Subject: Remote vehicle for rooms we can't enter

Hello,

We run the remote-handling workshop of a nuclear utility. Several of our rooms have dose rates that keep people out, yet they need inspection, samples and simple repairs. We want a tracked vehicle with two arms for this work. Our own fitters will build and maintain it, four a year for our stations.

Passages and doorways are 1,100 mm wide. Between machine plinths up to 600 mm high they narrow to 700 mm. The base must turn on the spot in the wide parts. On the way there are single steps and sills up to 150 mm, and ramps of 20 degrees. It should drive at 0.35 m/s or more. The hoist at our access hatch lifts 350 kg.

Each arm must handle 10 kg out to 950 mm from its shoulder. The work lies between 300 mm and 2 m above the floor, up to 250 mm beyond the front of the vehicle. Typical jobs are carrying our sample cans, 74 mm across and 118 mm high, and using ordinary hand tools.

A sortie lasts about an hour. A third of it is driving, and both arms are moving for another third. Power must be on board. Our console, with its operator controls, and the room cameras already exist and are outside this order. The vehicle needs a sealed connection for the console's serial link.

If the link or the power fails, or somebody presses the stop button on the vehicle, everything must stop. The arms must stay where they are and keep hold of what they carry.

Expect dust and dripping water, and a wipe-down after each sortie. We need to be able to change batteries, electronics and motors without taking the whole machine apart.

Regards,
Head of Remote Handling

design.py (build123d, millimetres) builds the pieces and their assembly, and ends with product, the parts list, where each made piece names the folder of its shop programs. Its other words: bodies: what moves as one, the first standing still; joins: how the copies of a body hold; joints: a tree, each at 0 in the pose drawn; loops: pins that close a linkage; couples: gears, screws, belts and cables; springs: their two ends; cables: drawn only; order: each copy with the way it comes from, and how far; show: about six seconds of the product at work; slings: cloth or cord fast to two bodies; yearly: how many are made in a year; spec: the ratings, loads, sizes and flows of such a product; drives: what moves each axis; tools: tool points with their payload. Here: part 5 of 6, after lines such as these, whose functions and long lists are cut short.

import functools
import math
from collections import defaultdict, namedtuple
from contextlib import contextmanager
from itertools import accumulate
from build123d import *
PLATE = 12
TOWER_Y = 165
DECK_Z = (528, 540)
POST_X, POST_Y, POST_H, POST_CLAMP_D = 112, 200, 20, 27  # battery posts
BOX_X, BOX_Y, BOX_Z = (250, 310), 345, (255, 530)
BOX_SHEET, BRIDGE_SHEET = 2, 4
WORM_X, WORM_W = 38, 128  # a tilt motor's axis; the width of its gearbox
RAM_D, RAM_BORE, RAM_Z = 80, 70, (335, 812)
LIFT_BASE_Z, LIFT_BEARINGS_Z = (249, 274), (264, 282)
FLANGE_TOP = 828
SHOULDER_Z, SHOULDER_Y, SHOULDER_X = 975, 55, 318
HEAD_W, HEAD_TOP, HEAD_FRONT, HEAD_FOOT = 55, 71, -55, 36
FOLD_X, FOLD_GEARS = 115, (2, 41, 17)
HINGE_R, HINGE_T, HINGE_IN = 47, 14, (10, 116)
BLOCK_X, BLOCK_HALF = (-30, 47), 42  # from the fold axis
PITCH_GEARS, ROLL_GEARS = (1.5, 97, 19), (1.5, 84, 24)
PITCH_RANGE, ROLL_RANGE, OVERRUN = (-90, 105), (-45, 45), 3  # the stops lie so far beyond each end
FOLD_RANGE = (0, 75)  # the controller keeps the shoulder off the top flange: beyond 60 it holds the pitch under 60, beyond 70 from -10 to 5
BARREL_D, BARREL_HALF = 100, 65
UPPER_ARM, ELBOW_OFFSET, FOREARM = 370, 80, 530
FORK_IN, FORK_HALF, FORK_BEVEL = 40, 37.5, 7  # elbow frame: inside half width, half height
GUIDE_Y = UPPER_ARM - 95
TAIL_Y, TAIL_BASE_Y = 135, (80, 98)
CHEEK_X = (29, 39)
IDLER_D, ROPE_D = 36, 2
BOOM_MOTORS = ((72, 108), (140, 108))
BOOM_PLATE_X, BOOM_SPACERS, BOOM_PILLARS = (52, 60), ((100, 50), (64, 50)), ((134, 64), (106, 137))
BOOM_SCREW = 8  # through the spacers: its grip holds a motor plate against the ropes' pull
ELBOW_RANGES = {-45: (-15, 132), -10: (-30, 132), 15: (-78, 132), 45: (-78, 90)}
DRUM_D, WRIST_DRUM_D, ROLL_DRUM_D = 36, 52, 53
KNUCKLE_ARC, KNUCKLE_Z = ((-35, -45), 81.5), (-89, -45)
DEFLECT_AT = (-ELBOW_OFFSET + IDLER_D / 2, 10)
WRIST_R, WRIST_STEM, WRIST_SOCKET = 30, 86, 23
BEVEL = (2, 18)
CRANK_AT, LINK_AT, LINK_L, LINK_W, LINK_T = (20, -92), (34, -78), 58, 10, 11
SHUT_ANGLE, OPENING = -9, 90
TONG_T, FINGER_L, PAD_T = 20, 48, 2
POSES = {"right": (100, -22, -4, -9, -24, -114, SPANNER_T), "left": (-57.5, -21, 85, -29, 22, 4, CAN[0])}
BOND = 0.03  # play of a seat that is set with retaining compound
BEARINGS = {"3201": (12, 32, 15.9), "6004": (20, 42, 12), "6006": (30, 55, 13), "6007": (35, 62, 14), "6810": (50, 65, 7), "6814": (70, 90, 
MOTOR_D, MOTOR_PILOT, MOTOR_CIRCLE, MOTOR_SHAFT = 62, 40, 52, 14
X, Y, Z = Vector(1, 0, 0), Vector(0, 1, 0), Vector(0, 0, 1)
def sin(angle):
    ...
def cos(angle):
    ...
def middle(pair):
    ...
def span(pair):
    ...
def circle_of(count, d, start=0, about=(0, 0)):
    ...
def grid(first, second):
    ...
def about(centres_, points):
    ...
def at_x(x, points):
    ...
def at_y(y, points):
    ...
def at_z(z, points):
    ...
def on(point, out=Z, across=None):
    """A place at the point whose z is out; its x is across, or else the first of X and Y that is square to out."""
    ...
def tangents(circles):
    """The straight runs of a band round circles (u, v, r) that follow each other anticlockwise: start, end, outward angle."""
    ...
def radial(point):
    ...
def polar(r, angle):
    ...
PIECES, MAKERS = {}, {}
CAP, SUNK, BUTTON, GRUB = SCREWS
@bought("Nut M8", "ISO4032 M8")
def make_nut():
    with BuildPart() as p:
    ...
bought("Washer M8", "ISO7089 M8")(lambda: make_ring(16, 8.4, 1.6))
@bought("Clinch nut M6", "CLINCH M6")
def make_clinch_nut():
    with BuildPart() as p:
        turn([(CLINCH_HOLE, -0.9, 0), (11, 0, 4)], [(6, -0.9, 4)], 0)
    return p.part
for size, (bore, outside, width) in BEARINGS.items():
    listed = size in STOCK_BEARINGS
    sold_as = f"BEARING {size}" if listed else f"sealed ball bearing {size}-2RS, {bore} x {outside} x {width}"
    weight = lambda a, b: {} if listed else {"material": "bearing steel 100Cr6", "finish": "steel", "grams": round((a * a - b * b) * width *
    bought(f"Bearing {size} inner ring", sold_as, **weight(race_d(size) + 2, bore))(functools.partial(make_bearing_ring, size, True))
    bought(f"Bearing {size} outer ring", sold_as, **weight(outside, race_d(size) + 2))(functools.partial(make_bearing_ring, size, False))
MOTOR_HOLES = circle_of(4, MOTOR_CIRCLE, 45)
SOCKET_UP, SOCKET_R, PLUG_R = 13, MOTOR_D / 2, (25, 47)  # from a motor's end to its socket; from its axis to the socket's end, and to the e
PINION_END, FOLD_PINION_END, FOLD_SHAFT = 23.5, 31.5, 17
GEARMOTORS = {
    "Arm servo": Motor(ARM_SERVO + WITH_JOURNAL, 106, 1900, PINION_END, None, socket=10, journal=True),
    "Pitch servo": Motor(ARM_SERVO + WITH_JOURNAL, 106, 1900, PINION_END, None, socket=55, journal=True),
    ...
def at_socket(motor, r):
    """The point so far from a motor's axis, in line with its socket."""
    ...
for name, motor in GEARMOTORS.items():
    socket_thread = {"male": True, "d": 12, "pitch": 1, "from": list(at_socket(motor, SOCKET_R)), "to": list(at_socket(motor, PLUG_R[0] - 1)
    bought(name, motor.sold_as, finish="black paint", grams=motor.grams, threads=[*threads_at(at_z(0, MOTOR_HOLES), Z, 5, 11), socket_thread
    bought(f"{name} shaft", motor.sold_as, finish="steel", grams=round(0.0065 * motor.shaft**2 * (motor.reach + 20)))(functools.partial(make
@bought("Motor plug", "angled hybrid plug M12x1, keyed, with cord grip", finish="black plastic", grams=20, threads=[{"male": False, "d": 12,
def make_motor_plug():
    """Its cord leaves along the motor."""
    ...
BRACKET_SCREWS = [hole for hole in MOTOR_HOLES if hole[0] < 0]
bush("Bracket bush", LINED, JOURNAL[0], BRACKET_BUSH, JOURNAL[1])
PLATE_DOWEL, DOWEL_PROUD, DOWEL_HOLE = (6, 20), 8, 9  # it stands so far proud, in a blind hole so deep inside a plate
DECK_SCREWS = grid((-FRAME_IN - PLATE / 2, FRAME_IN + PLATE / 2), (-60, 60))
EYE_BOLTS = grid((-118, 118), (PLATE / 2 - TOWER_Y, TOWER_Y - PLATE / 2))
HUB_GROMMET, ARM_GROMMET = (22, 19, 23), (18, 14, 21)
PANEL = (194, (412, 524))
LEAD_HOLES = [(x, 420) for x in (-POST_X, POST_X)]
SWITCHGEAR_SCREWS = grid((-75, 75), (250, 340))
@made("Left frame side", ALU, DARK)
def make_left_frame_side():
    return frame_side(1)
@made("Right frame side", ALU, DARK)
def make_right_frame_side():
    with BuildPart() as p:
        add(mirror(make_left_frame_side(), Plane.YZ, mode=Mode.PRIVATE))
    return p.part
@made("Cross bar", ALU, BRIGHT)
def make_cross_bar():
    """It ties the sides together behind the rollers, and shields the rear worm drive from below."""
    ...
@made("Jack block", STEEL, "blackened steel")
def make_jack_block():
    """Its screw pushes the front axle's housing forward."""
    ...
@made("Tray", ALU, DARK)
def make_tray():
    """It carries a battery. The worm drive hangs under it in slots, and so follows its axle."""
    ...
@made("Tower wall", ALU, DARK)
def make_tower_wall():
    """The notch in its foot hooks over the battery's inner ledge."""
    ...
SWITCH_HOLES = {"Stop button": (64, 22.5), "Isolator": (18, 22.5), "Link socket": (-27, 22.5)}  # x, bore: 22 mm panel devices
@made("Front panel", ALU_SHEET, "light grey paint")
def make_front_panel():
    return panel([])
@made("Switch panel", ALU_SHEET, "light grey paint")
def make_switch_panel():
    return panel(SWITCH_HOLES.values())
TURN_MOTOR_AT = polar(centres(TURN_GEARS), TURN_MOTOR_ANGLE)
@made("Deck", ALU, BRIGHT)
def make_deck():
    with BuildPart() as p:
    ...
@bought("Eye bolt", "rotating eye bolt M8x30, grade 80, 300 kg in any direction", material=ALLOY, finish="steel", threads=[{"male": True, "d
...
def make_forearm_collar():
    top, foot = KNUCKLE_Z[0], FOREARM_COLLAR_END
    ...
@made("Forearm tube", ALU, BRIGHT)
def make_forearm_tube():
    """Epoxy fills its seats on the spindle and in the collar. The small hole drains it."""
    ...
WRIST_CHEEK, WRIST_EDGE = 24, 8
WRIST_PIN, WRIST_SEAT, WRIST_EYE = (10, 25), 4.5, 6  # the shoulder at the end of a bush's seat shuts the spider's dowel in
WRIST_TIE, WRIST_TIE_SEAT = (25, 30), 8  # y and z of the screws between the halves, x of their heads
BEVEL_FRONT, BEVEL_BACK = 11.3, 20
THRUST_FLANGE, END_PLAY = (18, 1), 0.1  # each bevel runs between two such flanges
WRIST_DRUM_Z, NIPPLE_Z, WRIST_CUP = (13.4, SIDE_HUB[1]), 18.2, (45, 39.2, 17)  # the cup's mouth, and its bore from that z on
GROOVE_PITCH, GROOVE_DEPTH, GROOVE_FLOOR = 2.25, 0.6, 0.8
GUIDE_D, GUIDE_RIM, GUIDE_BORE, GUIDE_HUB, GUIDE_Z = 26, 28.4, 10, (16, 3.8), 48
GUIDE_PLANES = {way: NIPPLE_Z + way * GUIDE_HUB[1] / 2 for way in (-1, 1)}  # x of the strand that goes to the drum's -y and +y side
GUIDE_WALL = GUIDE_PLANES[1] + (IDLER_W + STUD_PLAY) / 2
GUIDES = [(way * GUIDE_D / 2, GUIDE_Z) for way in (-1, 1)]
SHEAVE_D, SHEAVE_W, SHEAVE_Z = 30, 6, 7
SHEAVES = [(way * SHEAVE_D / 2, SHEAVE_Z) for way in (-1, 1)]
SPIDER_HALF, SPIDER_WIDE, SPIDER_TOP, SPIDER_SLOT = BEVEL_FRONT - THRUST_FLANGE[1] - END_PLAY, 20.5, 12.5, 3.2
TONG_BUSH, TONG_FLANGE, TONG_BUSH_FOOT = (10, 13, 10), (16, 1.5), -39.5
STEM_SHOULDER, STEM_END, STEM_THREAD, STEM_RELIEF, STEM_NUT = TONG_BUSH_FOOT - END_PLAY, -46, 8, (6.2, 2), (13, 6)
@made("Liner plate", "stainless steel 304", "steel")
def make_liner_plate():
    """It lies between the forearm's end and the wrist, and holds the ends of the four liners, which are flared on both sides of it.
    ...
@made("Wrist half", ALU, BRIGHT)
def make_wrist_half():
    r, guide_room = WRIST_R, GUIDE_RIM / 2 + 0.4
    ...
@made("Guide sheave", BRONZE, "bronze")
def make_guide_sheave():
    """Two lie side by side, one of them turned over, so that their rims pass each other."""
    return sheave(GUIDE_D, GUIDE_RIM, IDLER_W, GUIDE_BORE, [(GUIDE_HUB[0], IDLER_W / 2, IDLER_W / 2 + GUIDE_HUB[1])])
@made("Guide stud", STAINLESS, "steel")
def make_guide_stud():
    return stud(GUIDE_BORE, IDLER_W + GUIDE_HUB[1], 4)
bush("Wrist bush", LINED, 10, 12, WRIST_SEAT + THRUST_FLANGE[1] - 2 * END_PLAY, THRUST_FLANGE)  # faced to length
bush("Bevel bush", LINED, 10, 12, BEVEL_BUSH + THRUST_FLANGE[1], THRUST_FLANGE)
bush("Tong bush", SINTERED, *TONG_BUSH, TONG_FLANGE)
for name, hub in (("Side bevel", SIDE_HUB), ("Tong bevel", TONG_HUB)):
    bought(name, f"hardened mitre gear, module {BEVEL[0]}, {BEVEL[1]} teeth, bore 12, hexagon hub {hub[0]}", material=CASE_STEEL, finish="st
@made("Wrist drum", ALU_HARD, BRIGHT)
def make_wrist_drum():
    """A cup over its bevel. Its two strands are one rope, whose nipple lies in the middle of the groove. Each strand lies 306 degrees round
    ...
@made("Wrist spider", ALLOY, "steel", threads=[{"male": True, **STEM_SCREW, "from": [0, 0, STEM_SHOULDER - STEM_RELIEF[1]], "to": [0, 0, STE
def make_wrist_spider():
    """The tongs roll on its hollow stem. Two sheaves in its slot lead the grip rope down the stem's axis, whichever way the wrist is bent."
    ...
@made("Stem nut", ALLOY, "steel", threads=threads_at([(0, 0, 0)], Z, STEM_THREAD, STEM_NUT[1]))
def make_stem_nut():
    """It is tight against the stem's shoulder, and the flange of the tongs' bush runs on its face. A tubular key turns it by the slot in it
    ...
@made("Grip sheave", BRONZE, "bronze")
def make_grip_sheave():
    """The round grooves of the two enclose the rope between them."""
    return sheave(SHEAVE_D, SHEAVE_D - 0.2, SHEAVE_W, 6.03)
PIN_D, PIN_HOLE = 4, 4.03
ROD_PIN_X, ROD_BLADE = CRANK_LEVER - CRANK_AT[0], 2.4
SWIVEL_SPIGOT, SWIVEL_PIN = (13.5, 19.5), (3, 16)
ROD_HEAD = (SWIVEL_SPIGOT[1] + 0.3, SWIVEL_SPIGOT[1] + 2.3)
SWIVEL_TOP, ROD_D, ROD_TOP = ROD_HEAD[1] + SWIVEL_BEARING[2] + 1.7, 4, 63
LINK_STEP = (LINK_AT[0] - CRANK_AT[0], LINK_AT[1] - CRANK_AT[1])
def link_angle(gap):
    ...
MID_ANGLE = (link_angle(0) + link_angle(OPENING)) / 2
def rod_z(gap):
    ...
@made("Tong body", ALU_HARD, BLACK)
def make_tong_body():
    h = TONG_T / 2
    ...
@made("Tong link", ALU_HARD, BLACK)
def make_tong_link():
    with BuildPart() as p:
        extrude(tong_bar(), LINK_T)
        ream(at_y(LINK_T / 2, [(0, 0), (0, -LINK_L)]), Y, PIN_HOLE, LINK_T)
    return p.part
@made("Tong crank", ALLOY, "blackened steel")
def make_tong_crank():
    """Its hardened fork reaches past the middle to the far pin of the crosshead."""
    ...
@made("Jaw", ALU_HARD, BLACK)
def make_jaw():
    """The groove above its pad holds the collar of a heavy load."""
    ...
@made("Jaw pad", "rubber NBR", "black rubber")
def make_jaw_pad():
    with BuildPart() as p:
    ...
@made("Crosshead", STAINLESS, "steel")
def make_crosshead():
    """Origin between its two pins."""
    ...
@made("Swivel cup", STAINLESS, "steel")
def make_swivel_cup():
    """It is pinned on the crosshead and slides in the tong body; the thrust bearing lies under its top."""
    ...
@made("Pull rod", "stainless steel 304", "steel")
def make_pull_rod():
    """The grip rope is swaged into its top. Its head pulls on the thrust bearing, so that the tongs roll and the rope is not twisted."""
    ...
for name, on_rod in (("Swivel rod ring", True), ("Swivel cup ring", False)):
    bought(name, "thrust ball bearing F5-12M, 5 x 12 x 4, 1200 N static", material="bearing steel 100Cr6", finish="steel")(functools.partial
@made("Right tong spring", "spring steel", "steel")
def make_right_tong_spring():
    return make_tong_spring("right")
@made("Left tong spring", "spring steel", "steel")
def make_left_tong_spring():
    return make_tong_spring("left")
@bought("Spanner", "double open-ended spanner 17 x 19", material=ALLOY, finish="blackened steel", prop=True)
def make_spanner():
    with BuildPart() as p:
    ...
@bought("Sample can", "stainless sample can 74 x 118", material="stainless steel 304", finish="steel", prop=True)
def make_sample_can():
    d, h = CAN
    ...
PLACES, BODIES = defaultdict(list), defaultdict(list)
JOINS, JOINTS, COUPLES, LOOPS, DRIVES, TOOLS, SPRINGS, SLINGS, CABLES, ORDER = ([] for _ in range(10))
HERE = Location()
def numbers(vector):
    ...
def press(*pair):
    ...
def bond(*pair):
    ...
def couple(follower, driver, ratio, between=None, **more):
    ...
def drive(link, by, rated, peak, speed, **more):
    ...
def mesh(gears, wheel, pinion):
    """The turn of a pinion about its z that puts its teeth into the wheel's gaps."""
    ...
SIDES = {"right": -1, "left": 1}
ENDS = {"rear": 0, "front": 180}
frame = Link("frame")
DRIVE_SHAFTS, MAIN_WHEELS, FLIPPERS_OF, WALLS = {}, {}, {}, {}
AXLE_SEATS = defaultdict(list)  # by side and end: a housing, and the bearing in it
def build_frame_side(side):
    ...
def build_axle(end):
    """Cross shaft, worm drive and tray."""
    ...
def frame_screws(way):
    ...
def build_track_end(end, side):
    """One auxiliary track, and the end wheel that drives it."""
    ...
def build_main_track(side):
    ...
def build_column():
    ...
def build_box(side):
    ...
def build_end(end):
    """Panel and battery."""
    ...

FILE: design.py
class Arm:
    """The joints of one arm, and the building of its groups."""

    def __init__(self, side, head):
        self.side, self.way, self.head = side, SIDES[side], head
        pitch, roll, elbow, twist, wrist, spin, self.gap = POSES[side]
        way, joint = self.way, lambda link, name, *args, **more: link.joint(f"{side} {name}", *args, **more)
        self.fold = joint(head, "fold", Pos(way * FOLD_X, SHOULDER_Y, 0), FOLD_RANGE, axis=Y * way)
        self.block = self.fold.at(Rot(0, 0, 90 - 90 * way))
        self.shoulder = joint(self.fold, "shoulder pitch", Pos(way * (SHOULDER_X - FOLD_X), 0, 0) * Rot(-pitch, 0, 0), [end - pitch for end in PITCH_RANGE], axis=-X)
        self.housing = self.shoulder.at(Rot(0, 90 - 90 * way, 0))
        self.hub = self.housing.at(on((FOLD_X - SHOULDER_X, 0, 0), X) * Rot(0, 0, way * PITCH_WHEEL_TURN))
        self.upper = joint(self.shoulder, "arm roll", Rot(0, roll, 0), [end - roll for end in ROLL_RANGE], axis=Y)
        self.knuckle = joint(self.upper, "elbow", Pos(0, -UPPER_ARM, 0) * Rot(-elbow, 0, 0), [end - elbow for end in ELBOW_RANGES[15]], axis=-X)
        self.boom = joint(self.upper, "boom", Pos(0, TAIL_Y, 0) * Rot(-elbow, 0, 0), axis=-X)
        self.forearm = joint(self.knuckle, "forearm roll", Pos(0, -ELBOW_OFFSET, 0) * Rot(0, 0, twist), (-180 - twist, 180 - twist))
        self.spider = joint(self.forearm, "wrist pitch", Pos(0, 0, -FOREARM) * Rot(-wrist, 0, 0), (-85 - wrist, 85 - wrist), axis=-X)
        self.tongs = joint(self.spider, "tong roll", Rot(0, 0, spin), (-180 - spin, 180 - spin))
        self.rod = joint(self.tongs, "grip", Pos(0, 0, rod_z(self.gap)), (rod_z(OPENING) - rod_z(self.gap), rod_z(0) - rod_z(self.gap)), "slide")
        self.fold_wheel = self.fold.at(on((0, BLOCK_HALF, 0), Y))
        self.servos, self.pulled = [], {}

    def name(self, what):
        return f"{self.side} {what}"

    def build_fold_motor(self, plate):
        centre = (self.way * FOLD_MOTOR_X, HINGE_IN[1] + HINGE_T, 0)
        face, to_wheel = on(centre, -Y, -Z), self.head.at(on(centre, -Y, X * self.way))
        self.fold_output, *motor = self.head.gearmotor("Fold motor", self.name("fold pinion"), face, mesh(FOLD_GEARS, self.fold_wheel.frame, self.head.frame * face))
        self.head.at(face).plug("Fold motor")
        to_wheel.motor_screws(SUNK, 20, HINGE_T, [hole for hole in MOTOR_HOLES if hole not in BRACKET_SCREWS])
        self.fold_pinion = self.fold_output.pinion("Fold pinion", motor[1])
        to_wheel.bracket("Fold bracket", self.name("fold bracket"), FOLD_PINION_END, HINGE_T, 50, plate)
        drive(self.fold, motor, 140, 210, 10, brake=True)

    def build_block(self):
        block_, hub = self.block, self.hub
        body = block_.put("Shoulder block")
        centre = (PITCH_MOTOR_X, 0, PITCH_MOTOR_Z)
        face, to_wheel = on(centre, X, Y * self.way), block_.at(on(centre, X, -Z))
        output, *motor = block_.gearmotor("Pitch servo", self.name("pitch pinion"), face, mesh(PITCH_GEARS, hub.frame, block_.frame * face))
        to_wheel.motor_screws(SUNK, 20, PITCH_WALL, [hole for hole in MOTOR_HOLES if hole not in BRACKET_SCREWS])
        self.pitch_servo = block_.at(face).plug("Pitch servo")
        pinion = output.pinion("Pitch pinion", motor[1])
        to_wheel.bracket("Pitch bracket", self.name("pitch bracket"), PINION_END, PITCH_WALL, 40, body)
        block_.pins(PITCH_STOP_D, 24, [(BLOCK_X[1] + 8, self.way * PITCH_STOP_AT[0], PITCH_STOP_AT[1])], X, body)
        couple(output, self.shoulder, self.way * PITCH_GEARS[1] / PITCH_GEARS[2], [pinion, self.pitch_wheel])
        drive(self.shoulder, motor, 129, 223, 117, brake=True)
        for z, way in ((BLOCK_X[0], -Z), (BLOCK_X[1] - BEARINGS["6908"][2], Z)):
            hub.bearing("6908", z, block_, way, self.pitch_hub, body)
        wheel = self.fold_wheel.put("Fold wheel", way=Z)
        self.fold_wheel.spring_pins(8, 30, at_z(FOLD_GEAR_W, FOLD_GEAR_PINS), Z, wheel, body)
        self.fold_wheel.screws(CAP, 6, 20, at_z(FOLD_SCREW_SEAT, FOLD_GEAR_SCREWS), Z)
        couple(self.fold_output, self.fold, self.way * FOLD_GEARS[1] / FOLD_GEARS[2], [self.fold_pinion, wheel])
        self.fold_rings = []
        for piece, place, collar in zip(("Front trunnion", "Rear trunnion"), (on((0, -BLOCK_HALF, 0), -Y), on((0, BLOCK_HALF + FOLD_GEAR_W, 0), Y)), TRUNNION_COLLARS):
            pivot = self.fold.at(place)
            press(pin := pivot.put(piece, way=Z), body)
            self.fold_rings.append(pivot.bearing("6004", collar, self.head, Z, pin)[1])

    def build_housing(self):
        housing, hub, upper = self.housing, self.hub, self.upper
        body = housing.put("Shoulder housing")
        self.pitch_wheel = hub.put("Pitch wheel", way=-Z)
        hub.spring_pins(6, 18, at_z(middle(PITCH_GEAR_X), PITCH_PINS), -Z, self.pitch_wheel, body)
        self.pitch_hub = hub.put("Pitch hub", way=-Z)
        hub.screws(SUNK, 6, 25, at_z(PITCH_GEAR_X[0], PITCH_HOLES), -Z)
        spindle, rear = upper.at(on((0, 0, 0), -Y)), upper.at(on((0, 0, 0), Y, X * self.way))
        rings = [spindle.bearing("6814", z, housing, way, bore=body)[0] for z, way in ((BARREL_HALF - ROLL_BEARING[2], Z), (-HOUSING_Y[1], -Z))]
        self.end_plate = housing.put("End plate", way=Y)
        housing.grommets(ARM_GROMMET, 8, at_y(BARREL_HALF, ARM_OUTLETS), Y, self.end_plate)
        housing.screws(SUNK, 5, 20, at_y(BARREL_HALF, END_PLATE_SCREWS), Y)
        with spindle.aside(self.name("upper arm"), Z):
            hollow = spindle.put("Roll spindle")
            for ring in rings:
                press(ring, hollow)
            bond(tube := spindle.put("Upper arm tube", way=Z), hollow)
            spindle.screws(SUNK, 5, 14, COLLAR_SCREWS, radial)
            bond(socket := upper.put("Elbow base", way=-Y), tube)
            for way in (-1, 1):
                upper.pins(*PLATE_DOWEL, at_x(way * (FORK_IN + DOWEL_PROUD), FORK_DOWELS), X * way, socket)
            for way, length in ((1, 10), (-1, 8)):
                upper.screws(SUNK, 5, length, [(x, -y, way * FORK_HALF) for x, y in SOCKET_SCREWS[way]], Z * way)
        with upper.aside(self.name("tail base"), Y, 150):
            base = upper.put("Tail base")
            for out in (X, -X):
                upper.pins(6, 20, [(out.X * (FORK_OUT - 1), middle(TAIL_BASE_Y), z) for z in TAIL_DOWELS_Z], out, base)
            wheel = rear.put("Roll wheel", way=-Z)
            upper.spring_pins(5, 26, at_y(ROLL_GEAR_Y[0], TAIL_GEAR_PINS), -Y, wheel, base)
            rear.spring_pins(ROLL_STOP_D, 18, [(-ROLL_STOP_R, 0, BARREL_HALF + 1.5 - STOP_DEPTH)], -Z, wheel)
        for seated in (wheel, base):
            bond(seated, hollow)
        for out in (Z, -Z):
            upper.screws(SUNK, 5, 12, [out * TAIL_HALF + Y * middle(TAIL_BASE_Y)], out)
        self.roll_wheel = rear, wheel

    def build_roll_motor(self):
        housing, (rear, wheel) = self.housing, self.roll_wheel
        centre = (ROLL_MOTOR_X, HOUSING_Y[1], 0)
        face = on(centre, Y, -X) * Rot(0, 0, ROLL_MOTOR_TURN)
        with housing.aside(self.name("roll motor"), -Y, 160):
            output, *motor = housing.gearmotor("Arm servo", self.name("roll pinion"), face, mesh(ROLL_GEARS, rear.frame, housing.frame * face))
            pinion = output.pinion("Roll pinion", motor[1])
        housing.at(on(centre, Y)).bracket("Roll bracket", self.name("roll bracket"), PINION_END, END_PLATE_T, 40, self.end_plate, ROLL_MOTOR_HOLES, ROLL_BRACKET_PINS)
        self.roll_servo = housing.at(face).plug("Arm servo")
        housing.put("Housing plug", on((ROLL_MOTOR_X, HOUSING_Y[0], 0), Y), -Y, 30)
        for flip in (0, 1):
            out = -Z if flip else Z
            housing.put("Shoulder cover", Pos(0, 0, -flip * (HOUSING_HALF + BARREL_D / 2)), out, 30)
            housing.screws(BUTTON, 3, 8, at_z(out.Z * BARREL_D / 2, SHOULDER_COVER_SCREWS), out)
            housing.screws(BUTTON, 3, 25, at_z(out.Z * BARREL_D / 2, [PLUG_SCREW]), out)
        couple(output, self.upper, -ROLL_GEARS[1] / ROLL_GEARS[2], [pinion, wheel])
        drive(self.upper, motor, 88, 152, 166, brake=True)

    def fork_plate(self, piece, way):
        return self.upper.put(piece, Rot(0, 90 - 90 * way, 0), X * way)

    def cap(self, y, way):
        cap = self.upper.at(on((way * FORK_OUT, y, 0), X * way))
        cap.put("Bearing cap", way=Z, travel=30)
        cap.screws(BUTTON, 3, 10, at_z(4, CAP_HOLES), Z)

    def idlers(self, link, piece, xs):
        for x in xs:
            for out in (-X, X):
                link.put(piece, on(out * x, out), out, 110)

    def chain_shaft(self, link, piece, cheek, between=lambda: None):
        """A shaft with its idlers, cheeks and bearings; gives the shaft and the outer rings by side."""
        axle, rings = link.put(piece, on((0, 0, 0), X * self.way)), {}
        self.idlers(link, "Wrap idler", WRAP_XS)
        for way in (-1, 1):
            end = link.at(on((0, 0, 0), X * way))
            arm = link.put(cheek, on((min(way, 0) * sum(CHEEK_X), 0, 0), X), X * way)
            link.spring_pins(*CROSS_PIN, [(way * middle(CHEEK_X), 0, -CROSS_PIN[1] / 2)], -Z, arm, axle, sunk=15)
            end.put("Shaft spacer", Pos(0, 0, CHEEK_X[1]), Z)
            rings[way] = end.bearing("6004", FORK_IN, self.upper, Z, axle)[1]
            if way < 0:
                between()
        return axle, rings

    def build_crossing(self):
        crossing = self.boom.at(Rot(BOOM_ANGLE, 0, 0))
        with crossing.aside(self.name("crossing"), -Z, 60):
            crossing.put("Crossing plate")
            crossing.put_all("Idler", [Pos(*s, -IDLER_D / 2) for s in CROSSING_IDLERS], Z, 20)
            crossing.put_all("Idler stud", [Pos(*s, CROSSING_TOP) for s in CROSSING_IDLERS], Z, 20)
            crossing.screws(SUNK, 5, 12, at_z(CROSSING_Z[0], CROSSING_IDLERS), -Z)

    def build_boom(self):
        upper, boom, way = self.upper, self.boom, self.way
        base_screws = lambda side: upper.screws(SUNK, 6, 25, [(side * FORK_OUT, middle(TAIL_BASE_Y), z) for z in TAIL_SCREWS_Z], X * side)
        inner = self.fork_plate("Tail plate", -way)
        base_screws(-way)
        self.cap(TAIL_Y, -way)
        shaft = boom.at(on((0, 0, 0), X * way))
        with shaft.aside(self.name("boom shaft"), Z):
            self.boom_shaft, rings = self.chain_shaft(boom, "Boom shaft", "Boom cheek", self.build_crossing)
            for out in (-X, X):
                boom.screws(BUTTON, 4, 16, at_x(out.X * CHEEK_X[1], CROSSING_SCREWS), out)
            shaft.key(20, SERVO_KEY, self.boom_shaft)
        with shaft.aside(self.name("elbow servo"), Z):
            outer = self.fork_plate("Tail plate", way)
            servo = upper.at(on((0, TAIL_Y, 0), X * way, -Z))
            drive(self.knuckle, servo.unit("Elbow servo", HERE, shaft, "Elbow servo output", HERE, Z), 84, 100, 175, brake=True)  # its card limits the peak to 4.4 kN in the chain, a quarter of what that bears
            servo.screws(SUNK, 5, 20, at_z(FORK_IN, ELBOW_SERVO_HOLES), -Z)
        base_screws(way)
        press(rings[-way], inner)
        press(rings[way], outer)
        faces = []
        for side in (-1, 1):
            out = X * side
            boom.put_all("Boom spacer", [on((side * CHEEK_X[1], *s), out) for s in BOOM_SPACERS], out)
            if side > 0:
                boom.put_all("Boom pillar", [on((0, *s), X) for s in BOOM_PILLARS], X)
                boom.screws(CAP, 6, 20, at_x(-BOOM_PLATE_X[1], BOOM_PILLARS), -X)
            with boom.aside(self.name(f"rope servos {len(self.servos) // 2 + 1}"), out):
                boom.put("Motor plate", Pos(min(side, 0) * sum(BOOM_PLATE_X), 0, 0))
                for place in BOOM_MOTORS:
                    face = on((side * BOOM_PLATE_X[1], *place), -out, -Z)
                    drum, *motor = boom.gearmotor("Rope servo", self.name(f"drum {len(self.servos) + 1}"), face)
                    faces.append(boom.at(face))
                    faces[-1].motor_screws(CAP, 16, span(BOOM_PLATE_X))
                    with drum.aside(self.name(f"rope drum {len(self.servos) + 1}"), Z, 100):
                        self.servos.append((drum, drum.put("Rope drum"), motor, side, place))
                        JOINS.append([drum.put("Tension drum", way=Z, travel=30), self.servos[-1][1], "clamp"])
                        drum.screws(CAP, 5, 16, [(CLAMP_X, CLAMP_SEAT, CLAMP_Z)], Y)
                    drum.screws(GRUB, 4, 6, [(0, (MOTOR_SHAFT - BOND) / 2 + 6, DRUM_GRUB)], Y)
            boom.screws(CAP, BOOM_SCREW, 30, at_x(side * BOOM_PLATE_X[1], BOOM_SPACERS), out)
        boom.screws(CAP, 6, 20, at_x(BOOM_PLATE_X[1], BOOM_PILLARS), X)
        for face in faces:
            face.plug("Rope servo")

    def build_elbow(self):
        upper, knuckle, forearm = self.upper, self.knuckle, self.forearm
        base_screws = lambda side: upper.screws(SUNK, 5, 20, at_x(side * FORK_OUT, grid([-y for y in BASE_SCREWS_Y], FORK_SCREWS_Z)), X * side)
        plates = {-1: self.fork_plate("Elbow plate", -1)}
        base_screws(-1)

        def idler_stack(link, pin, xs, spacer, start):
            with link.aside(self.name(pin.lower()), X):
                link.put(pin, on((0, 0, 0), X))
                self.idlers(link, "Idler", xs)
                for way in (-1, 1):
                    link.put(spacer, on((way * start, 0, 0), X * way), X * way)

        idler_stack(upper.at(Pos(0, -GUIDE_Y, 0)), "Guide pin", GUIDE_XS, "Guide spacer", GUIDE_END + 0.1)
        with knuckle.aside(self.name("knuckle"), X):
            deflect = lambda: idler_stack(knuckle.at(Pos(0, *DEFLECT_AT)), "Knuckle pin", DEFLECT_XS, "Knuckle spacer", DEFLECT_END + 0.1)
            axle, rings = self.chain_shaft(knuckle, "Elbow shaft", "Knuckle cheek", deflect)
            collar = knuckle.at(Pos(0, -ELBOW_OFFSET, 0))
            with collar.aside(self.name("forearm"), -Z):
                bore = collar.put("Knuckle collar")
                seated = [forearm.bearing(size, z, knuckle, way, bore=bore)[0] for size, z, way in zip(FOREARM_BEARINGS, FOREARM_BEARINGS_Z, (-Z, Z))]
                self.pulled["forearm"] = forearm.put("Forearm spindle", Rot(0, 0, 90), Z)
                for ring in seated:
                    press(ring, self.pulled["forearm"])
                sleeve, tube = forearm.put("Forearm collar", way=-Z), forearm.put("Forearm tube", way=-Z)
                for seat_ in (sleeve, self.pulled["forearm"]):
                    bond(tube, seat_)
                forearm.screws(SUNK, 5, 8, at_z(FOREARM_SCREW_Z, circle_of(4, FOREARM_SLEEVE_D)), radial)
            collar.screws(CAP, 5, 40, at_z(KNUCKLE_Z[0] + 14, KNUCKLE_SCREWS), -Z)
            knuckle.put("Knuckle hood", way=(0, *polar(1, middle(HOOD_ANGLES))))
            for angle in HOOD_SCREW_ANGLES:
                knuckle.screws(BUTTON, 3, 6, [(way * middle(CHEEK_X), *on_knuckle(angle, HOOD_T)) for way in (-1, 1)], Vector(0, *polar(1, angle)))
        chain = upper.wrap("Elbow chain")
        plates[1] = self.fork_plate("Elbow plate", 1)
        base_screws(1)
        for way in (-1, 1):
            press(rings[way], plates[way])
            self.cap(-GUIDE_Y, way)
            self.cap(-UPPER_ARM, way)
        couple(self.boom, knuckle, None, [self.boom_shaft, axle], belt=chain)

    def build_wrist(self):
        wrist, spider = self.forearm.at(Pos(0, 0, -FOREARM)), self.spider
        bevels = {}
        wrist.put("Liner plate", Pos(0, 0, WRIST_MOUTH), -Z, 20)
        for way in (-1, 1):
            half = wrist.at(Rot(0, 0, 90 - 90 * way))
            with half.aside(self.name(f"wrist half {(way + 3) // 2}"), X):
                shell = half.put("Wrist half")
                press(half.put("Wrist bush", on((WRIST_CHEEK - THRUST_FLANGE[1], 0, 0), X), -X, 40), shell)
                for edge in (1, -1):
                    half.put("Guide sheave", on((GUIDE_PLANES[edge], edge * GUIDE_D / 2, GUIDE_Z), X * -edge), -X, 40)
                half.put_all("Guide stud", [on(p, -X) for p in at_x(GUIDE_WALL, GUIDES)], -X, 40)
                half.screws(SUNK, 4, 16, at_x(WRIST_R, GUIDES), X)
            half.screws(SUNK, 3, 8, [(WRIST_R, 0, z) for z in WRIST_SCREWS_Z], X)
            if way < 0:
                with spider.aside(self.name("differential"), X):
                    fork = spider.put("Wrist spider")
                    for y, z in SHEAVES:
                        spider.put("Grip sheave", on((0, y, z), X), Z, 40)
                        spider.pins(6, 20, [(10, y, z)], X, fork)
                    for out in (-X, X):
                        spider.pins(*WRIST_PIN, [out * (SPIDER_SLOT + WRIST_PIN[1])], out, fork)
                    self.tong_bevel = self.bevel(self.tongs.at(on((0, 0, 0), -Z)), "Tong bevel", "tong bevel")
                    for side in (-1, 1):
                        axis = on((0, 0, 0), X * side)
                        gear = spider.joint(self.name(f"side bevel {(side + 3) // 2}"), axis * Rot(0, 0, self.bevel_phase(side)))
                        bevels[side] = gear, self.bevel(gear, "Side bevel", f"bushed bevel {(side + 3) // 2}")
                        press(drum := gear.put("Wrist drum", way=Z), bevels[side][1])
                        self.pulled[side] = gear, drum
        for way in (-1, 1):
            wrist.at(Rot(0, 0, 90 - 90 * way)).screws(CAP, 3, 16, [(WRIST_TIE_SEAT, *WRIST_TIE)], X)
            couple(bevels[way][0], self.tongs, 1, [bevels[way][1], self.tong_bevel])

    def bevel(self, link, piece, name):
        with link.aside(self.name(name), Z, 60):
            gear = link.put(piece)
            press(link.put("Bevel bush", Pos(0, 0, BEVEL_FRONT - THRUST_FLANGE[1]), -Z, 20), gear)
        return gear

    def bevel_phase(self, side):
        """The turn of a side bevel that meshes it with the tong bevel. With the wrist straight and the tongs not rolled, its drum's nipple lies toward the forearm."""
        def towards(a, b):
            there = (a.inverse() * b * Pos(0, 0, 1)).position
            return math.degrees(math.atan2(there.Y, there.X))

        tong, gear, tooth = self.tongs.frame * on((0, 0, 0), -Z), self.spider.frame * on((0, 0, 0), X * side), 360 / BEVEL[1]
        meshed = towards(gear, tong) + towards(tong, gear) - tooth / 2
        return meshed + tooth * round((90 * side + POSES[self.side][5] - meshed) / tooth)

    def build_tongs(self):
        tongs, rod_, angle = self.tongs, self.rod, link_angle(self.gap)
        with tongs.aside(self.name("tong body"), -Z):
            body = tongs.put("Tong body")
            press(tongs.put("Tong bush", Pos(0, 0, TONG_BUSH_FOOT), -Z, 90), body)
        self.spider.put("Stem nut", Pos(0, 0, STEM_SHOULDER), -Z, 90)
        seat_ = rod_z(self.gap) + SWIVEL_TOP
        spring = tongs.put(f"{self.side.title()} tong spring", Pos(0, 0, seat_), -Z, 90)
        SPRINGS.append({"copy": spring, "from": [rod_.body, tongs.point((0, 0, seat_))], "to": [tongs.body, tongs.point((0, 0, TONG_BUSH_FOOT))]})
        self.swivel = rod_.joint(self.name("swivel"))
        with rod_.aside(self.name("swivel"), -Z):
            cup = rod_.put("Swivel cup")
            rod_.unit("Swivel cup ring", Pos(0, 0, ROD_HEAD[1]), self.swivel, "Swivel rod ring", Pos(0, 0, ROD_HEAD[1]), -Z, 20)
            self.swivel.put("Pull rod", way=-Z, travel=60)
            crosshead = rod_.put("Crosshead", way=-Z, travel=20)
            rod_.spring_pins(*SWIVEL_PIN, [(0, SWIVEL_PIN[1] / 2, middle(SWIVEL_SPIGOT))], Y, cup, crosshead)
            for way in (-1, 1):
                rod_.pins(PIN_D, 8, [(-way * ROD_PIN_X, way * (8 - ROD_BLADE), 0)], Y * way, crosshead)
        for k in (1, 2):
            half = tongs.at(Rot(0, 0, 180 * k))
            swung = lambda at: Pos(at[0], 0, at[1]) * Rot(0, -angle, 0)
            crank = half.joint(self.name(f"crank {k}"), swung(CRANK_AT), axis=Y)
            link = half.joint(self.name(f"link {k}"), swung(LINK_AT), axis=Y)
            jaw = crank.joint(self.name(f"jaw {k}"), Pos(0, 0, -LINK_L) * Rot(0, angle, 0), axis=Y)
            LOOPS.append({"between": [link.body, jaw.body], "at": link.point((0, 0, -LINK_L)), "axis": half.way(Y)})
            LOOPS.append({"between": [crank.body, rod_.body], "type": "slot", "at": half.point((-ROD_PIN_X, 0, rod_z(self.gap))), "axis": half.way(Y), "along": crank.way((cos(180 - MID_ANGLE), 0, sin(180 - MID_ANGLE)))})
            crank.put("Tong crank", way=(cos(-MID_ANGLE), 0, sin(-MID_ANGLE)), travel=60)
            link.put("Tong link", way=X, travel=60)
            half.pins(PIN_D, TONG_T, at_y(TONG_T / 2, [CRANK_AT, LINK_AT]), Y, body)
            finger = jaw.put("Jaw", way=-Z, travel=60)
            jaw.pins(PIN_D, TONG_T, at_y(TONG_T / 2, [(0, 0), LINK_STEP]), Y, finger)
            bond(jaw.put("Jaw pad", way=-Z, travel=60), finger)
        press(self.tong_bevel, body)
        self.grip_z = CRANK_AT[1] - LINK_L * cos(angle) + 18 - FINGER_L
        TOOLS.append({"on": body, "at": tongs.point((0, 0, self.grip_z)), "payload_kg": 10})

    def rope_drives(self):
        """The near motors work the differential, the far ones the forearm and the grip. A servo pulls 860 N, and the cards limit its peak to 1000 N;
        they hold the grip's to 780 N, a fifth of what its rope bears. The shares are what the idlers and the wrist's friction leave."""
        first, forearm, second, grip = self.servos
        ratings = lambda pulls, lever, share: [round(pull * lever * share) for pull in pulls]
        # Both servos carry each of the wrist's axes: like turns pitch the tongs, unlike turns roll them. The couples follow the roll only
        for servo, side in ((first, -1), (second, 1)):
            couple(servo[0], self.pulled[side][0], WRIST_DRUM_D / DRUM_D, cable=True)
        both = ratings((860, 1000), 2 * WRIST_DRUM_D / 2000, 0.7)  # a wrist bent by 85 needs 17.8 Nm for its load, and 12.1 against the grip rope's pull
        drive(self.spider, first[2], *both, 345, brake=True, **{"with": self.tongs.body})
        drive(self.tongs, second[2], *both, 345, brake=True, **{"with": self.spider.body})
        couple(forearm[0], self.forearm, ROLL_DRUM_D / DRUM_D, cable=True)
        drive(self.forearm, forearm[2], *ratings((860, 1000), ROLL_DRUM_D / 2000, 0.85), 340, brake=True)
        # A wrist bent by 85 takes up 14 of the grip rope, which the grip's servo pays out; the couple leaves that out
        couple(grip[0], self.rod, 360 / math.pi / DRUM_D, cable=True)
        drive(self.rod, grip[2], *ratings((780, 780), 1, 0.75), 80, brake=True)  # 150 N or more at each jaw

    def build(self):
        with self.head.aside(self.name("arm"), -Y, 500):
            self.build_housing()
            self.build_boom()
            self.build_elbow()
            self.build_wrist()
            self.build_tongs()
            self.build_roll_motor()
            with self.hub.aside(self.name("shoulder block"), -Z):
                self.build_block()
            ring = self.hub.put("Hub ring", on((0, 0, BLOCK_X[0]), -Z), -Z)
            self.hub.screws(SUNK, 4, 12, at_z(BLOCK_X[0] - 5, HUB_RING_HOLES), -Z)
            self.hub.grommets(HUB_GROMMET, 5, [(0, 0, BLOCK_X[0] - 5)], -Z, ring)
        self.rope_drives()


def build_head(head):
    arms = {side: Arm(side, head) for side in SIDES}
    for y, out in zip(HINGE_IN, (-Y, Y)):
        head.pins(8, 24, at_y(y + 11 * out.Y, HINGE_DOWELS), out, "Head post-1")
    with head.aside("rear hinge plate", Y):
        rear = head.put("Rear hinge plate")
        for arm in arms.values():
            arm.build_fold_motor(rear)
    head.screws(CAP, 8, 30, at_y(HINGE_IN[1] + HINGE_T, HINGE_SCREWS), Y)
    for arm in arms.values():
        arm.build()
    face = HINGE_IN[0] - HINGE_T
    front = head.put("Front hinge plate", way=-Y)
    head.screws(CAP, 8, 30, at_y(face, HINGE_SCREWS), -Y)
    for arm in arms.values():
        press(arm.fold_rings[0], front)
        press(arm.fold_rings[1], rear)
        cover = head.at(on((0, face, 0), -Y, X * arm.way))
        with cover.aside(arm.name("hinge cover"), Z):
            cover.put("Hinge cover")
            cover.put_all("Dome cap", [Pos(x, 0, 4) for x in DOME_XS], Z)
            cover.screws(SUNK, 4, 12, [(x, 0, 0) for x in DOME_XS], -Z)
        cover.screws(CAP, 6, 16, at_z(4, COVER_SCREWS), Z)
    head.put("Head cover", way=-Y)
    head.screws(CAP, 6, 50, at_y(HINGE_IN[1] - HEAD_SUNK, HEAD_COVER_SCREWS), Y)
    return arms


with frame.aside("right frame side", None):
    build_frame_side("right")
for end in ("front", "rear"):
    with frame.aside(f"{end} axle", X, 450):
        build_axle(end)
frame.put("Cross bar", way=-Z)
WALLS["rear"] = frame.put("Tower wall", way=Z, travel=350)
with frame.aside("front wall", Z, 350):
    wall = frame.at(Rot(0, 0, ENDS["front"]))
    WALLS["front"] = wall.put("Tower wall")
    wall.put("Switchgear", way=-Y)
    wall.screws(CAP, 5, 16, at_y(TOWER_Y - PLATE - 4, SWITCHGEAR_SCREWS), -Y)
frame_screws(-1)
with frame.aside("left frame side", X):
    build_frame_side("left")
frame_screws(1)
for pair in AXLE_SEATS.values():
    press(*pair)
with frame.aside("column", Z, 500):
    turret, lift = build_column()
head = lift.at(Pos(0, 0, SHOULDER_Z))
frame.screws(SUNK, 6, 25, at_z(DECK_Z[1], DECK_SCREWS), Z)
frame.put_all("Eye bolt", [Pos(*e, DECK_Z[1]) for e in EYE_BOLTS], Z, 30)
for end in ENDS:
    build_end(end)
for side in SIDES:
    for end in ENDS:
        build_track_end(end, side)
    build_main_track(side)
boxes = {side: build_box(side) for side in SIDES}
arms = build_head(head)
arms["right"].tongs.put("Spanner", Pos(0, 0, arms["right"].grip_z - 6), -Z, 60)
arms["left"].tongs.put("Sample can", Pos(0, 0, arms["left"].grip_z + 14), -Y, 100)


# ---------------------------------------------------------------- cables and ropes


def lay(d, finish, through):
    CABLES.append({"d": d, "finish": finish, "through": [[body, numbers(point), numbers(way.normalized())] for body, point, way in through]})


def bent(d, corners, bend=3.2):
    """A cable's points, from its ends and corners (body, point); each corner is bent round at so many diameters."""
    points = [point for _, point in corners]
    legs = [b - a for a, b in zip(points, points[1:])]
    wanted = [0, *[bend * d * math.tan(math.radians(a.get_angle(b)) / 2) for a, b in zip(legs, legs[1:])], 0]
    room = [min(1, (leg.length - 1) / (a + b + 1e-9)) for leg, a, b in zip(legs, wanted, wanted[1:])]
    through = [(*corners[0], legs[0])]
    for k, (body, point) in enumerate(corners[1:-1]):
        cut = wanted[k + 1] * min(room[k : k + 2])
        through += [(body, point - legs[k].normalized() * cut, legs[k]), (body, point + legs[k + 1].normalized() * cut, legs[k + 1])][: 1 + (cut > 0.5)]
    return [*through, (*corners[-1], legs[-1])]


def lead(d, *corners, finish="grey plastic", bend=3.2):
    lay(d, finish, bent(d, corners, bend))


def beside(corners, offset):
    """The corners of one cable of a loom, which starts so far off the loom's middle."""
    points = [point for _, point in corners]
    ways = [(b - a).normalized() for a, b in zip(points, points[1:])]
    shifted = [(corners[0][0], points[0] + offset)]
    for (body, point), come, go in zip(corners[1:], ways, [*ways[1:], ways[-1]]):
        offset -= come * (offset.dot(come + go) / come.dot(come + go))
        shifted.append((body, point + offset))
    return shifted


def spots(link, *points):
    return [link.spot(*p) for p in points]


def socket_depth(motor):
    return GEARMOTORS[motor].length - SOCKET_UP


PORT_X = BOX_X[0] + STANDOFF_L + CARD[2] + 5
STRIP = (BOX_X[0] + BOX_SHEET + 9, UNIT_PLACES["Converter"][0] + UNIT_END)  # x and y of the power units' terminals
LEAD_Z, DEVICE_Y, DEVICE_Z = LEAD_HOLES[0][1], TOWER_Y + BOX_SHEET - 34, middle(PANEL[1])

GEAR_TOP = (-125, 340)  # y and z of the switchgear's terminals


def port(box, card, along, reach=35):
    """Into a plug on a card's edge."""
    y, z = CARD_PLACES[card]
    return spots(box, (PORT_X, y + CARD[0] / 2 + reach, z + along), (PORT_X, y + CARD[0] / 2, z + along))


def top_port(box, card, place, height=28):
    """Into a plug that stands on a card."""
    y, z = about([CARD_PLACES[card]], [place])[0]
    return spots(box, (PORT_X + height, y, z), (PORT_X + 4, y, z))


def bus_port(box, card, k):
    return top_port(box, card, CARD_BUS[k])


def strip(box, z, reach=35):
    return spots(box, (STRIP[0], STRIP[1] - reach, z), (*STRIP, z))


def inward(side, cable, depth=290):
    """From the tower through a harness hole and the entry frame into a box."""
    y, z, _ = ENTRIES[side][cable]
    return spots(boxes[side], (98, y, z), (depth, y, z))


def wire_supply():
    post = lambda x, y: (x * POST_X, y * (POST_Y - POST_CLAMP_D / 2), LEAD_Z)
    lug_y = TOWER_Y - ISOLATOR_BODY[1] - STUD_L + 8
    out, into = (SWITCH_HOLES["Isolator"][0] + x for x in ISOLATOR_STUDS)
    lead(11, *spots(frame, post(-1, -1), post(-1, 1)), finish="black rubber")
    lead(11, *spots(frame, post(1, 1), (POST_X, lug_y - 6, LEAD_Z), (into + 25, lug_y, DEVICE_Z - 35), (into + 2, lug_y, DEVICE_Z - 4)), finish="red rubber")
    lead(11, *spots(frame, (out, lug_y, DEVICE_Z - 4), (out, lug_y, 385), (-48, 76, 376), (-88, 30, 385), (-88, -60, 385), (-43, -135, 385), (-43, -135, GEAR_TOP[1])), finish="red rubber")
    lead(11, *spots(frame, post(1, -1), (POST_X, -98, LEAD_Z), (66, -98, 360), (70, -149, 325)), finish="black rubber")
    for side, box in boxes.items():
        way = SIDES[side]
        start = spots(frame, (40 + 8 * way, *GEAR_TOP), (40 + 8 * way, GEAR_TOP[0], 420), *([(92, -45, 440)] if way > 0 else [(-45, -90, 461)]))
        back = [(78, -149, 305), (78, -104, 305), (97, -55, 424)] if way > 0 else [(65, -149, 285), (65, -92, 285), (50, -92, 432), (-45, -102, 432)]
        for core, first, z in (("plus", start, 468), ("minus", spots(frame, *back), 457)):
            lead(10, *first, *inward(side, core), box.spot(290, 85, z), *strip(box, z), finish="black rubber")
        lead(9, *strip(box, 425)[::-1], *strip(box, 360), finish="black rubber")
        lead(9, *spots(frame, (way * TRACK_MOTOR[0], TRACK_MOTOR[1] - 33, 350), (way * 98, way * 31, 350)), *inward(side, "track", 300), box.spot(300, 90, 310), *strip(box, 310), finish="black rubber")
        y, z = GUARD_PLACES["Brake chopper"]
        lead(6, *strip(box, 437, 14)[::-1], *spots(box, (284, STRIP[1] - 14, 425), (284, STRIP[1] - 14, z + 8), (266, y + GUARD_UNIT[0] / 2 + 22, z + 8), (266, y + GUARD_UNIT[0] / 2, z + 8)), finish="red rubber")
        lead(8, *strip(box, 478)[::-1], *port(box, 0, CARD_SUPPLY), finish="red rubber")
        lead(8, *strip(box, 487)[::-1], box.spot(STRIP[0], -112, 487), *port(box, 1, CARD_SUPPLY, 43), finish="red rubber")
    lead(8, *strip(boxes["left"], 448, 48)[::-1], *port(boxes["left"], 2, CARD_SUPPLY, 32), finish="red rubber")


def wire_control():
    """The bus runs from the link card through every card and amplifier."""
    right, left = boxes["right"], boxes["left"]
    device = lambda name: spots(frame, (x := SWITCH_HOLES[name][0], DEVICE_Y, DEVICE_Z), (x, 105, DEVICE_Z))
    starts = ([*device("Stop button"), *spots(frame, (20, 100, 492), (-35, 80, 492), (-85, 35, 480))], [*device("Link socket"), frame.spot(-80, 45, 470)], spots(frame, (0, *GEAR_TOP), (0, GEAR_TOP[0], 440), (-55, -75, 449)))
    for k, (start, cable) in enumerate(zip(starts, ("button", "link", "coils"))):
        lead(5, *start, *inward("right", cable, 276 + 6 * k), right.spot(276 + 6 * k, 105 + 6 * k, 440), *port(right, 2, CARD_LOADS + CARD_PLUG_PITCH * (1 - k), 25 + 6 * k))
    for box in (right, left):
        lead(4, *bus_port(box, 2, 0)[::-1], *bus_port(box, 1, 1))
        lead(4, *bus_port(box, 1, 0)[::-1], *bus_port(box, 0, 0))
        lead(4, *bus_port(box, 2, 1)[::-1], box.spot(PORT_X + 28, 120, 390), *strip(box, 335, 22))
    lead(4, *bus_port(right, 0, 1)[::-1], *inward("right", "bus", PORT_X + 28)[::-1], *spots(frame, (-80, -60, 485), (0, -105, 485)), *inward("left", "bus", PORT_X + 28), *bus_port(left, 0, 1))


def wire_stop(side):
    """The relay's coil lies across the contactors' coils; one of its paths goes to each servo card, and one to the track amplifier."""
    box, (y, z), way = boxes[side], GUARD_PLACES["Stop relay"], SIDES[side]
    top, ends = BOX_X[0] + BOX_SHEET + GUARD_UNIT[2] - 16, (y - GUARD_UNIT[0] / 2 + 7, y + GUARD_UNIT[0] / 2 - 7)
    terminal = lambda end, dz, x: spots(box, (top, ends[end], z + dz), (x, ends[end], z + dz))
    start = spots(frame, (8 * way, *GEAR_TOP), (8 * way, GEAR_TOP[0], 400), *([(70, -62, 425)] if way > 0 else [(-76, -75, 420), (-80, 5, 430)]))
    lead(5, *start, *inward(side, "relay", 283), box.spot(283, -20, 330), *terminal(1, 10, 296)[::-1])
    lead(4, *terminal(1, -10, 300), box.spot(300, 90, z - 10), box.spot(278, 138, 300), *strip(box, 322, 22))
    for card, dz, x in ((0, -10, 302), (1, 0, 297), (2, 10, 292))[: 3 if side == "left" else 2]:
        plug = top_port(box, card, CARD_STOP, x - PORT_X)
        lead(4, *terminal(0, dz, x), *[box.spot(x, -140, 300), box.spot(x, -140, CARD_PLACES[card][1] + 25)] * (card < 2), *plug)


def wire_vehicle():
    """Both tilts, the turn and the lift are on the third card of the left box."""
    box, end = boxes["left"], 39
    turn_socket = (TURN_MOTOR_AT[0] + PLUG_R[1], TURN_MOTOR_AT[1], DECK_Z[0] - socket_depth("Turn motor"))
    lift_z = LIFT_BASE_Z[0] - socket_depth("Lift motor")
    runs = {
        "turn": spots(frame, turn_socket, (45, *turn_socket[1:]), (75, 55, 440)),
        "front tilt": spots(frame, (-WORM_X, end, WORM_MOTOR_Z), (-WORM_X, 68, WORM_MOTOR_Z), (-WORM_X, 68, 180), (62, 60, 180), (66, 56, 400)),
        "rear tilt": spots(frame, (WORM_X, -end, WORM_MOTOR_Z), (WORM_X, -68, WORM_MOTOR_Z), (84, -68, 130), (84, -60, 400)),
        "lift": [*spots(turret, (PLUG_R[1], 0, lift_z), (70, 0, lift_z), (50, 55, lift_z)), *spots(frame, (-58, 25, lift_z), (-55, -60, lift_z), (30, -80, lift_z), (84, -45, 200), (86, -40, 400))],
    }
    for k, (cable, start) in enumerate(runs.items()):
        depth = 276 + 7 * k
        lead(6, *start, *inward("left", cable, depth), box.spot(depth, 105 + 7 * k, 440), *port(box, 2, CARD_LOADS + 18 - 12 * k, 25 + 7 * k))


COIL_TURNS, COIL_Z, COIL_BEND = 2, (SLEEVE_FLANGE[1] + 35, RAM_Z[1] - 42), 28
TRUNKS = {  # by box and card: the trunk's angle on the column, and the corners of its loop under the lift base
    ("left", 0): (45, [(112, -112, 165), (74, -15, 210), (58, 44, 205)]),
    ("left", 1): (315, [(112, -70, 165)]),
    ("right", 0): (135, [(-112, -70, 165)]),
    ("right", 1): (225, [(-112, -112, 165)]),
}


def wire_trunk(side, card):
    """It carries four motors. It hangs in a loop that pays out as the column turns, and is gripped in the lift base and the guide sleeve;
    above that it is a coil that opens as the ram rises. It slides nowhere, and stays clear of the lead screw."""
    box, (angle, loop) = boxes[side], TRUNKS[side, card]
    depth = 290 + 8 * card
    entry = [*port(box, card, CARD_LOADS, 25)[::-1], box.spot(depth, -95, CARD_PLACES[card][1] + CARD_LOADS), *inward(side, f"trunk {card}", depth)[::-1]]
    rise = [(RISER_R, 195), (RISER_R, TRUNK_WAY_Z), (COIL_R, CUFF_TOP - 10), (COIL_R, SLEEVE_FLANGE[1] + 3)]
    through = bent(10, [*entry, *spots(frame, (*loop[0][:2], 340), *loop), *spots(turret, *[(*polar(r, angle), z) for r, z in rise])])
    steps, sweep = 6 * COIL_TURNS, 360 * COIL_TURNS - 2 * COIL_BEND
    for k in range(steps + 1):
        link, a = turret if 2 * k < steps else lift, angle + COIL_BEND + sweep * k / steps
        slope = span(COIL_Z) / math.radians(sweep) / COIL_R
        through.append((*link.spot(*polar(COIL_R, a), COIL_Z[0] + span(COIL_Z) * k / steps), Vector(link.way((-sin(a), cos(a), slope)))))
    lay(10, "black rubber", [*through, (*lift.spot(*polar(ARM_PLUG_R, angle), FLANGE_TOP + ARM_PLUG_Z[0]), Z)])


def wire_arm(arm):
    """The rear plug feeds fold, pitch and the outer rope servos; the front plug roll, elbow and the inner ones."""
    way, housing, boom, upper = arm.way, arm.housing, arm.boom, arm.upper
    at = lambda x, y, z: head.spot(way * x, y, z)
    (plug_x, plug_y), top = ARM_PLUGS[0], HEAD_BASE + ARM_PLUG_Z[1]
    from_plug = lambda end, dx, dy, up: [at(plug_x + dx, end * plug_y + dy, z) for z in (top, top + up)]
    x = HEAD_W / 2 + 14  # all leads keep close to the post, out of the folded pitch wheel's way
    fold_y = HINGE_IN[1] + HINGE_T + socket_depth("Fold motor")
    lead(5, *from_plug(1, -5, 5, 20), at(x - 6, 170, top + 20), at(FOLD_MOTOR_X, fold_y, top + 20), at(FOLD_MOTOR_X, fold_y, -PLUG_R[1]), finish="black rubber")
    pitch_plug = spots(arm.pitch_servo, *[at_socket(GEARMOTORS["Pitch servo"], PLUG_R[1] + out) for out in (32, 0)])
    lead(6, *from_plug(1, 3, 5, 21), at(x + 5, 158, top + 8), at(105, 158, top + 8), at(105, 158, 150), *pitch_plug, finish="black rubber")
    loom = [at(x, SHOULDER_Y, -45), at(x, SHOULDER_Y, 0), arm.block.spot(BLOCK_X[0], 0, 0), housing.spot(ARM_OUTLETS[0][0], 0, 0)]
    leads = [beside(loom, Vector(head.way((cos(60 * k), sin(60 * k), 0))) * 6.2) for k in range(6)]
    place = lambda corners: (housing.frame.inverse() * Pos(corners[-1][1])).position

    def from_front(corners, k):
        foot = (head.frame.inverse() * Pos(corners[0][1])).position
        return [*from_plug(-1, *polar(4.3, 90 * k), 22 + 6 * (k % 2)), head.spot(foot.X, foot.Y, top + 22 + 6 * (k % 2)), *corners[1:]]

    leads.sort(key=lambda corners: place(corners).Y)
    roll_plug = Vector(at_socket(GEARMOTORS["Arm servo"], PLUG_R[1] - 7))
    lead(6, *from_front(leads.pop(0), 0), *spots(arm.roll_servo, roll_plug + (4, 4, 54), roll_plug + (0, 0, 8)))
    leads.sort(key=lambda corners: way * place(corners).Z)
    outlets = [(x + a, way * z + b) for (x, z), count in zip(ARM_OUTLETS, (2, 3)) for a, b in circle_of(count, 6.6, 90)]
    targets = [None, *[(side, motor) for side in (-way, way) for motor in BOOM_MOTORS]]
    for k, (corners, (x, z), target) in enumerate(zip(leads, outlets, targets)):
        start = from_front(corners, k + 1) if k < 3 else [*from_plug(1, 6 * (k - 3.5), -3, 12), *corners]
        out = [*start, housing.spot(x, MOTOR_BAY[1][1] - 17, z), housing.spot(x, 105, z)]
        if target is None:
            reach, depth = SERVO_SOCKET
            lead(6, *out, *spots(upper, (-way * 70, 96, -64), (way * depth, 92, -64), (way * depth, TAIL_Y, -reach - 32), (way * depth, TAIL_Y, -reach)), finish="black rubber")
            continue
        side, (my, mz) = target
        n = (k + 1) % 4 + 1  # the outer servos' loops lie innermost
        socket, low = side * (BOOM_PLATE_X[1] + socket_depth("Rope servo")), mz - PLUG_R[1] - 22
        across = [(-way * (95 + 12 * n), 150 + 6 * n, low - 30), (way * 80, 175 + 6 * n, low - 5), (socket, my, low)] if side == way else [(socket, my + 6, low - 25)]
        lead(5, *out, arm.shoulder.spot(-way * (125 + 14 * n), 170, 10 * n - 20), *spots(boom, *across, (socket, my, mz - PLUG_R[1])), finish="light grey plastic", bend=9)


def over_wheels(link, wheels):
    """A rope's points round wheels (body, x, (y, z), r, shift) in the link's frame; r is negative where the rope turns clockwise.
    With a shift it goes right round the wheel, and moves so far along its axis."""
    runs = tangents([(*centre, r) for _, _, centre, r, _ in wheels])[:-1]
    through = []
    for k, (body, x, (y, z), r, shift) in enumerate(wheels):
        come, go = runs[max(k - 1, 0)][2], runs[min(k, len(runs) - 1)][2]
        least = 200 if shift else -1
        wrap = math.copysign(((go - come) * math.copysign(1, r) - least) % 360 + least, r)
        steps = math.ceil(abs(wrap) / 90) if abs(wrap) > 6 else 0
        for n in range(steps + 1):
            share = n / max(steps, 1)
            angle = come + wrap * share
            through.append((body, Vector(link.point((x + shift * (share - 0.5), y + r * cos(angle), z + r * sin(angle)))), Vector(link.way((0, -sin(angle), cos(angle))))))
    return through


def onto_drum(drum, d, wrap, z_at):
    """A strand's points on a drum along z, from so many degrees off its nipple, which lies on +x, to that nipple."""
    way, steps = -math.copysign(1, wrap), math.ceil(abs(wrap) / 60)
    dive = -way * math.degrees(math.acos(1 - 2 * NIPPLE_SUNK / d))
    turns = [(d / 2, wrap + (dive - wrap) * k / steps) for k in range(steps + 1)] + [(d / 2 - NIPPLE_SUNK, 0)]
    return [(*drum.spot(*polar(r, a), z_at(a)), Vector(drum.way((*polar(way, a + 90), 0)))) for r, a in turns]


def rope_arm(arm):
    """Seven strands of galvanised drive rope, 2 mm 8x19+7x7, 3.9 kN: two for each side of the differential, two for the forearm, and one that
    shuts the tongs. Each goes round an idler on the boom's pivot and one on the elbow, which pay out and take up alike as the elbow bends, and
    crosses the tube to the far side of its guide idler. They run over or under these so that their pulls on the elbow nearly cancel. Down the
    forearm, where the roll twists their row, each of the wrist's four runs in a PTFE liner, so that no rope touches another. Their turns on the
    servos' drums are left out."""
    upper, r, point = arm.upper, IDLER_D / 2, 0.001
    _, _, _, twist, bend, _, _ = POSES[arm.side]
    in_upper = lambda link, y, z: tuple((upper.frame.inverse() * link.frame * Pos(0, y, z)).position)[1:]
    collar, wrist = arm.knuckle.at(Pos(0, -ELBOW_OFFSET, 0)), arm.forearm.at(Pos(0, 0, -FOREARM))

    def strand(servo, drum_x, edge, over, way, lane, *ends):
        """edge is 1 above the drum and -1 below it, and over likewise at the wrap idlers; ends are its wheels in the knuckle, (x, (y, z), r).
        Its last point is where it leaves the last wheel but one."""
        drum, _, _, side, place = arm.servos[servo]
        x, shift = way * WRAP_XS[lane], way * WRAP_SHIFT * (1 if lane == 3 else -1)
        wheels = [(drum.body, side * drum_x, in_upper(arm.boom, *place), edge * DRUM_D / 2, 0), (upper.body, x, (TAIL_Y, 0), over * r, -way * WRAP_SHIFT)]
        wheels += [(upper.body, way * GUIDE_XS[lane], (-GUIDE_Y, 0), -over * r, 0), (arm.knuckle.body, x, (-UPPER_ARM, 0), over * r, shift)]
        return over_wheels(upper, wheels + [(arm.knuckle.body, *end, 0) for end in ends])[:-1]

    down = lambda x: ((x, in_upper(arm.knuckle, *DEFLECT_AT), r), (x, in_upper(collar, 0, -FOREARM), point))
    for servo, side in ((0, -1), (2, 1)):
        half, gear = wrist.at(Rot(0, 0, 90 - 90 * side)), arm.pulled[side][0]
        nipple = 90 - 90 * side + arm.bevel_phase(side) - side * bend
        for lane, edge in ((1, -1), (2, 1)):
            above = strand(servo, DRUM_X + edge * STRAND_APART / 2, edge, edge, side, lane, *down(side * DEFLECT_XS[lane]))
            wheels = [((0, WRIST_MOUTH), point), ((edge * GUIDE_D / 2, GUIDE_Z), edge * GUIDE_D / 2), ((0, 0), -edge * WRIST_DRUM_D / 2)]
            *below, (_, meet, _) = over_wheels(half, [(half.body, GUIDE_PLANES[edge], *wheel, 0) for wheel in wheels])
            rise = math.degrees(math.asin((half.frame.inverse() * Pos(meet)).position.Z / (WRIST_DRUM_D / 2)))
            wrap = 90 + edge * (270 + rise) - nipple
            lay(ROPE_D, "steel", [*above, *below, *onto_drum(gear, WRIST_DRUM_D, wrap, lambda a: NIPPLE_Z + GROOVE_PITCH * a / 360)])
            run = (below[0][1] - above[-1][1]).normalized()
            lay(LINER_D, "white plastic", [(collar.body, above[-1][1] + run * (DEFLECT_AT[1] - KNUCKLE_Z[1]), run), (*below[0][:2], run)])
    crossing = arm.boom.at(Rot(BOOM_ANGLE, 0, 0) * on((0, 0, -r), Y, Z))
    (x0, y0), (x1, y1) = CROSSING_IDLERS
    across = [(crossing.body, 0, *wheel, 0) for wheel in (((x0 - r, y0 + r), point), ((x0, y0), r), ((x1, y1), -r), ((x1 + r, 0), point))]
    for way in (-1, 1):
        first, *rest = strand(1, DRUM_X - way * STRAND_APART / 2, -way, -1, way, 3, (0, in_upper(collar, 0, middle(ROLL_DRUM_Z)), point))
        side_by_side = lambda a: middle(ROLL_DRUM_Z) + way * ROPE_GROOVE / 2 * min(1, abs(a) / 90)
        on_drum = onto_drum(arm.forearm.at(Rot(0, 0, 90)), ROLL_DRUM_D, 270 * way - twist, side_by_side)
        lay(ROPE_D, "steel", [first, *over_wheels(crossing, across)[1:-1] * (way > 0), *rest, *on_drum])
    heading = lambda link, place, way: (*link.spot(*place), Vector(link.way(way)))
    sheave_at = lambda a: heading(arm.spider, (0, math.copysign(SHEAVE_D / 2 * (1 - cos(a)), -a), SHEAVE_Z + SHEAVE_D / 2 * abs(sin(a))), (0, sin(a), -cos(a)))
    lay(ROPE_D, "steel", [*strand(3, DRUM_X - 5, 1, 1, 1, 0, *down(DEFLECT_XS[0])), sheave_at(bend), sheave_at(0), heading(arm.rod, (0, 0, ROD_TOP - 4), -Z)])


wire_supply()
wire_control()
wire_vehicle()
for side in SIDES:
    wire_stop(side)
for side, card_ in TRUNKS:
    wire_trunk(side, card_)
for arm in arms.values():
    wire_arm(arm)
    rope_arm(arm)

def placed(piece):
    shape = MAKERS[piece]()
    return [place * shape for place in PLACES[piece]]


if __name__ == "__main__":
    assembly = Compound(children=[
        *placed("Left frame side"),  # Left frame side
        *placed("Right frame side"),  # Right frame side
        *placed("Cross bar"),  # Cross bar
        *placed("Jack block"),  # Jack block
        *placed("Tray"),  # Tray
        *placed("Tower wall"),  # Tower wall
        *placed("Front panel"),  # Front panel
        *placed("Switch panel"),  # Switch panel
        *placed("Deck"),  # Deck
        *placed("Battery clamp"),  # Battery clamp
        *placed("Box bridge"),  # Box bridge
        *placed("Box pan"),  # Box pan
        *placed("Box lid"),  # Box lid
        *placed("Lid frame"),  # Lid frame
        *placed("Servo card"),  # Servo card
        *placed("Link card"),  # Link card
        *placed("Cross shaft"),  # Cross shaft
        *placed("Axle housing"),  # Axle housing
        *placed("Drive tube"),  # Drive tube
        *placed("Drive shaft"),  # Drive shaft
        *placed("Drive sprocket"),  # Drive sprocket
        *placed("Raised wheel"),  # Raised wheel
        *placed("Flipper hub"),  # Flipper hub
        *placed("Wheel hub"),  # Wheel hub
        *placed("Hub spacer"),  # Hub spacer
        *placed("Axle washer"),  # Axle washer
        *placed("Wheel disc"),  # Wheel disc
        *placed("Chain wheel"),  # Chain wheel
        *placed("Main cage"),  # Main cage
        *placed("Inner cage"),  # Inner cage
        *placed("Main roller"),  # Main roller
        *placed("Auxiliary roller"),  # Auxiliary roller
        *placed("Tip wheel"),  # Tip wheel
        *placed("Stub axle"),  # Stub axle
        *placed("Roller post"),  # Roller post
        *placed("Front flipper plate"),  # Front flipper plate
        *placed("Rear flipper plate"),  # Rear flipper plate
        *placed("Tension block"),  # Tension block
        *placed("Ring gear"),  # Ring gear
        *placed("Turn pinion"),  # Turn pinion
        *placed("Guide sleeve"),  # Guide sleeve
        *placed("Guide key"),  # Guide key
        *placed("Ram"),  # Ram
        *placed("Nut carrier"),  # Nut carrier
        *placed("Lift base"),  # Lift base
        *placed("Lift cover"),  # Lift cover
        *placed("Lift pillar"),  # Lift pillar
        *placed("Top flange"),  # Top flange
        *placed("Head post"),  # Head post
        *placed("Head cover"),  # Head cover
        *placed("Front hinge plate"),  # Front hinge plate
        *placed("Rear hinge plate"),  # Rear hinge plate
        *placed("Hinge cover"),  # Hinge cover
        *placed("Dome cap"),  # Dome cap
        *placed("Shoulder block"),  # Shoulder block
        *placed("Fold wheel"),  # Fold wheel
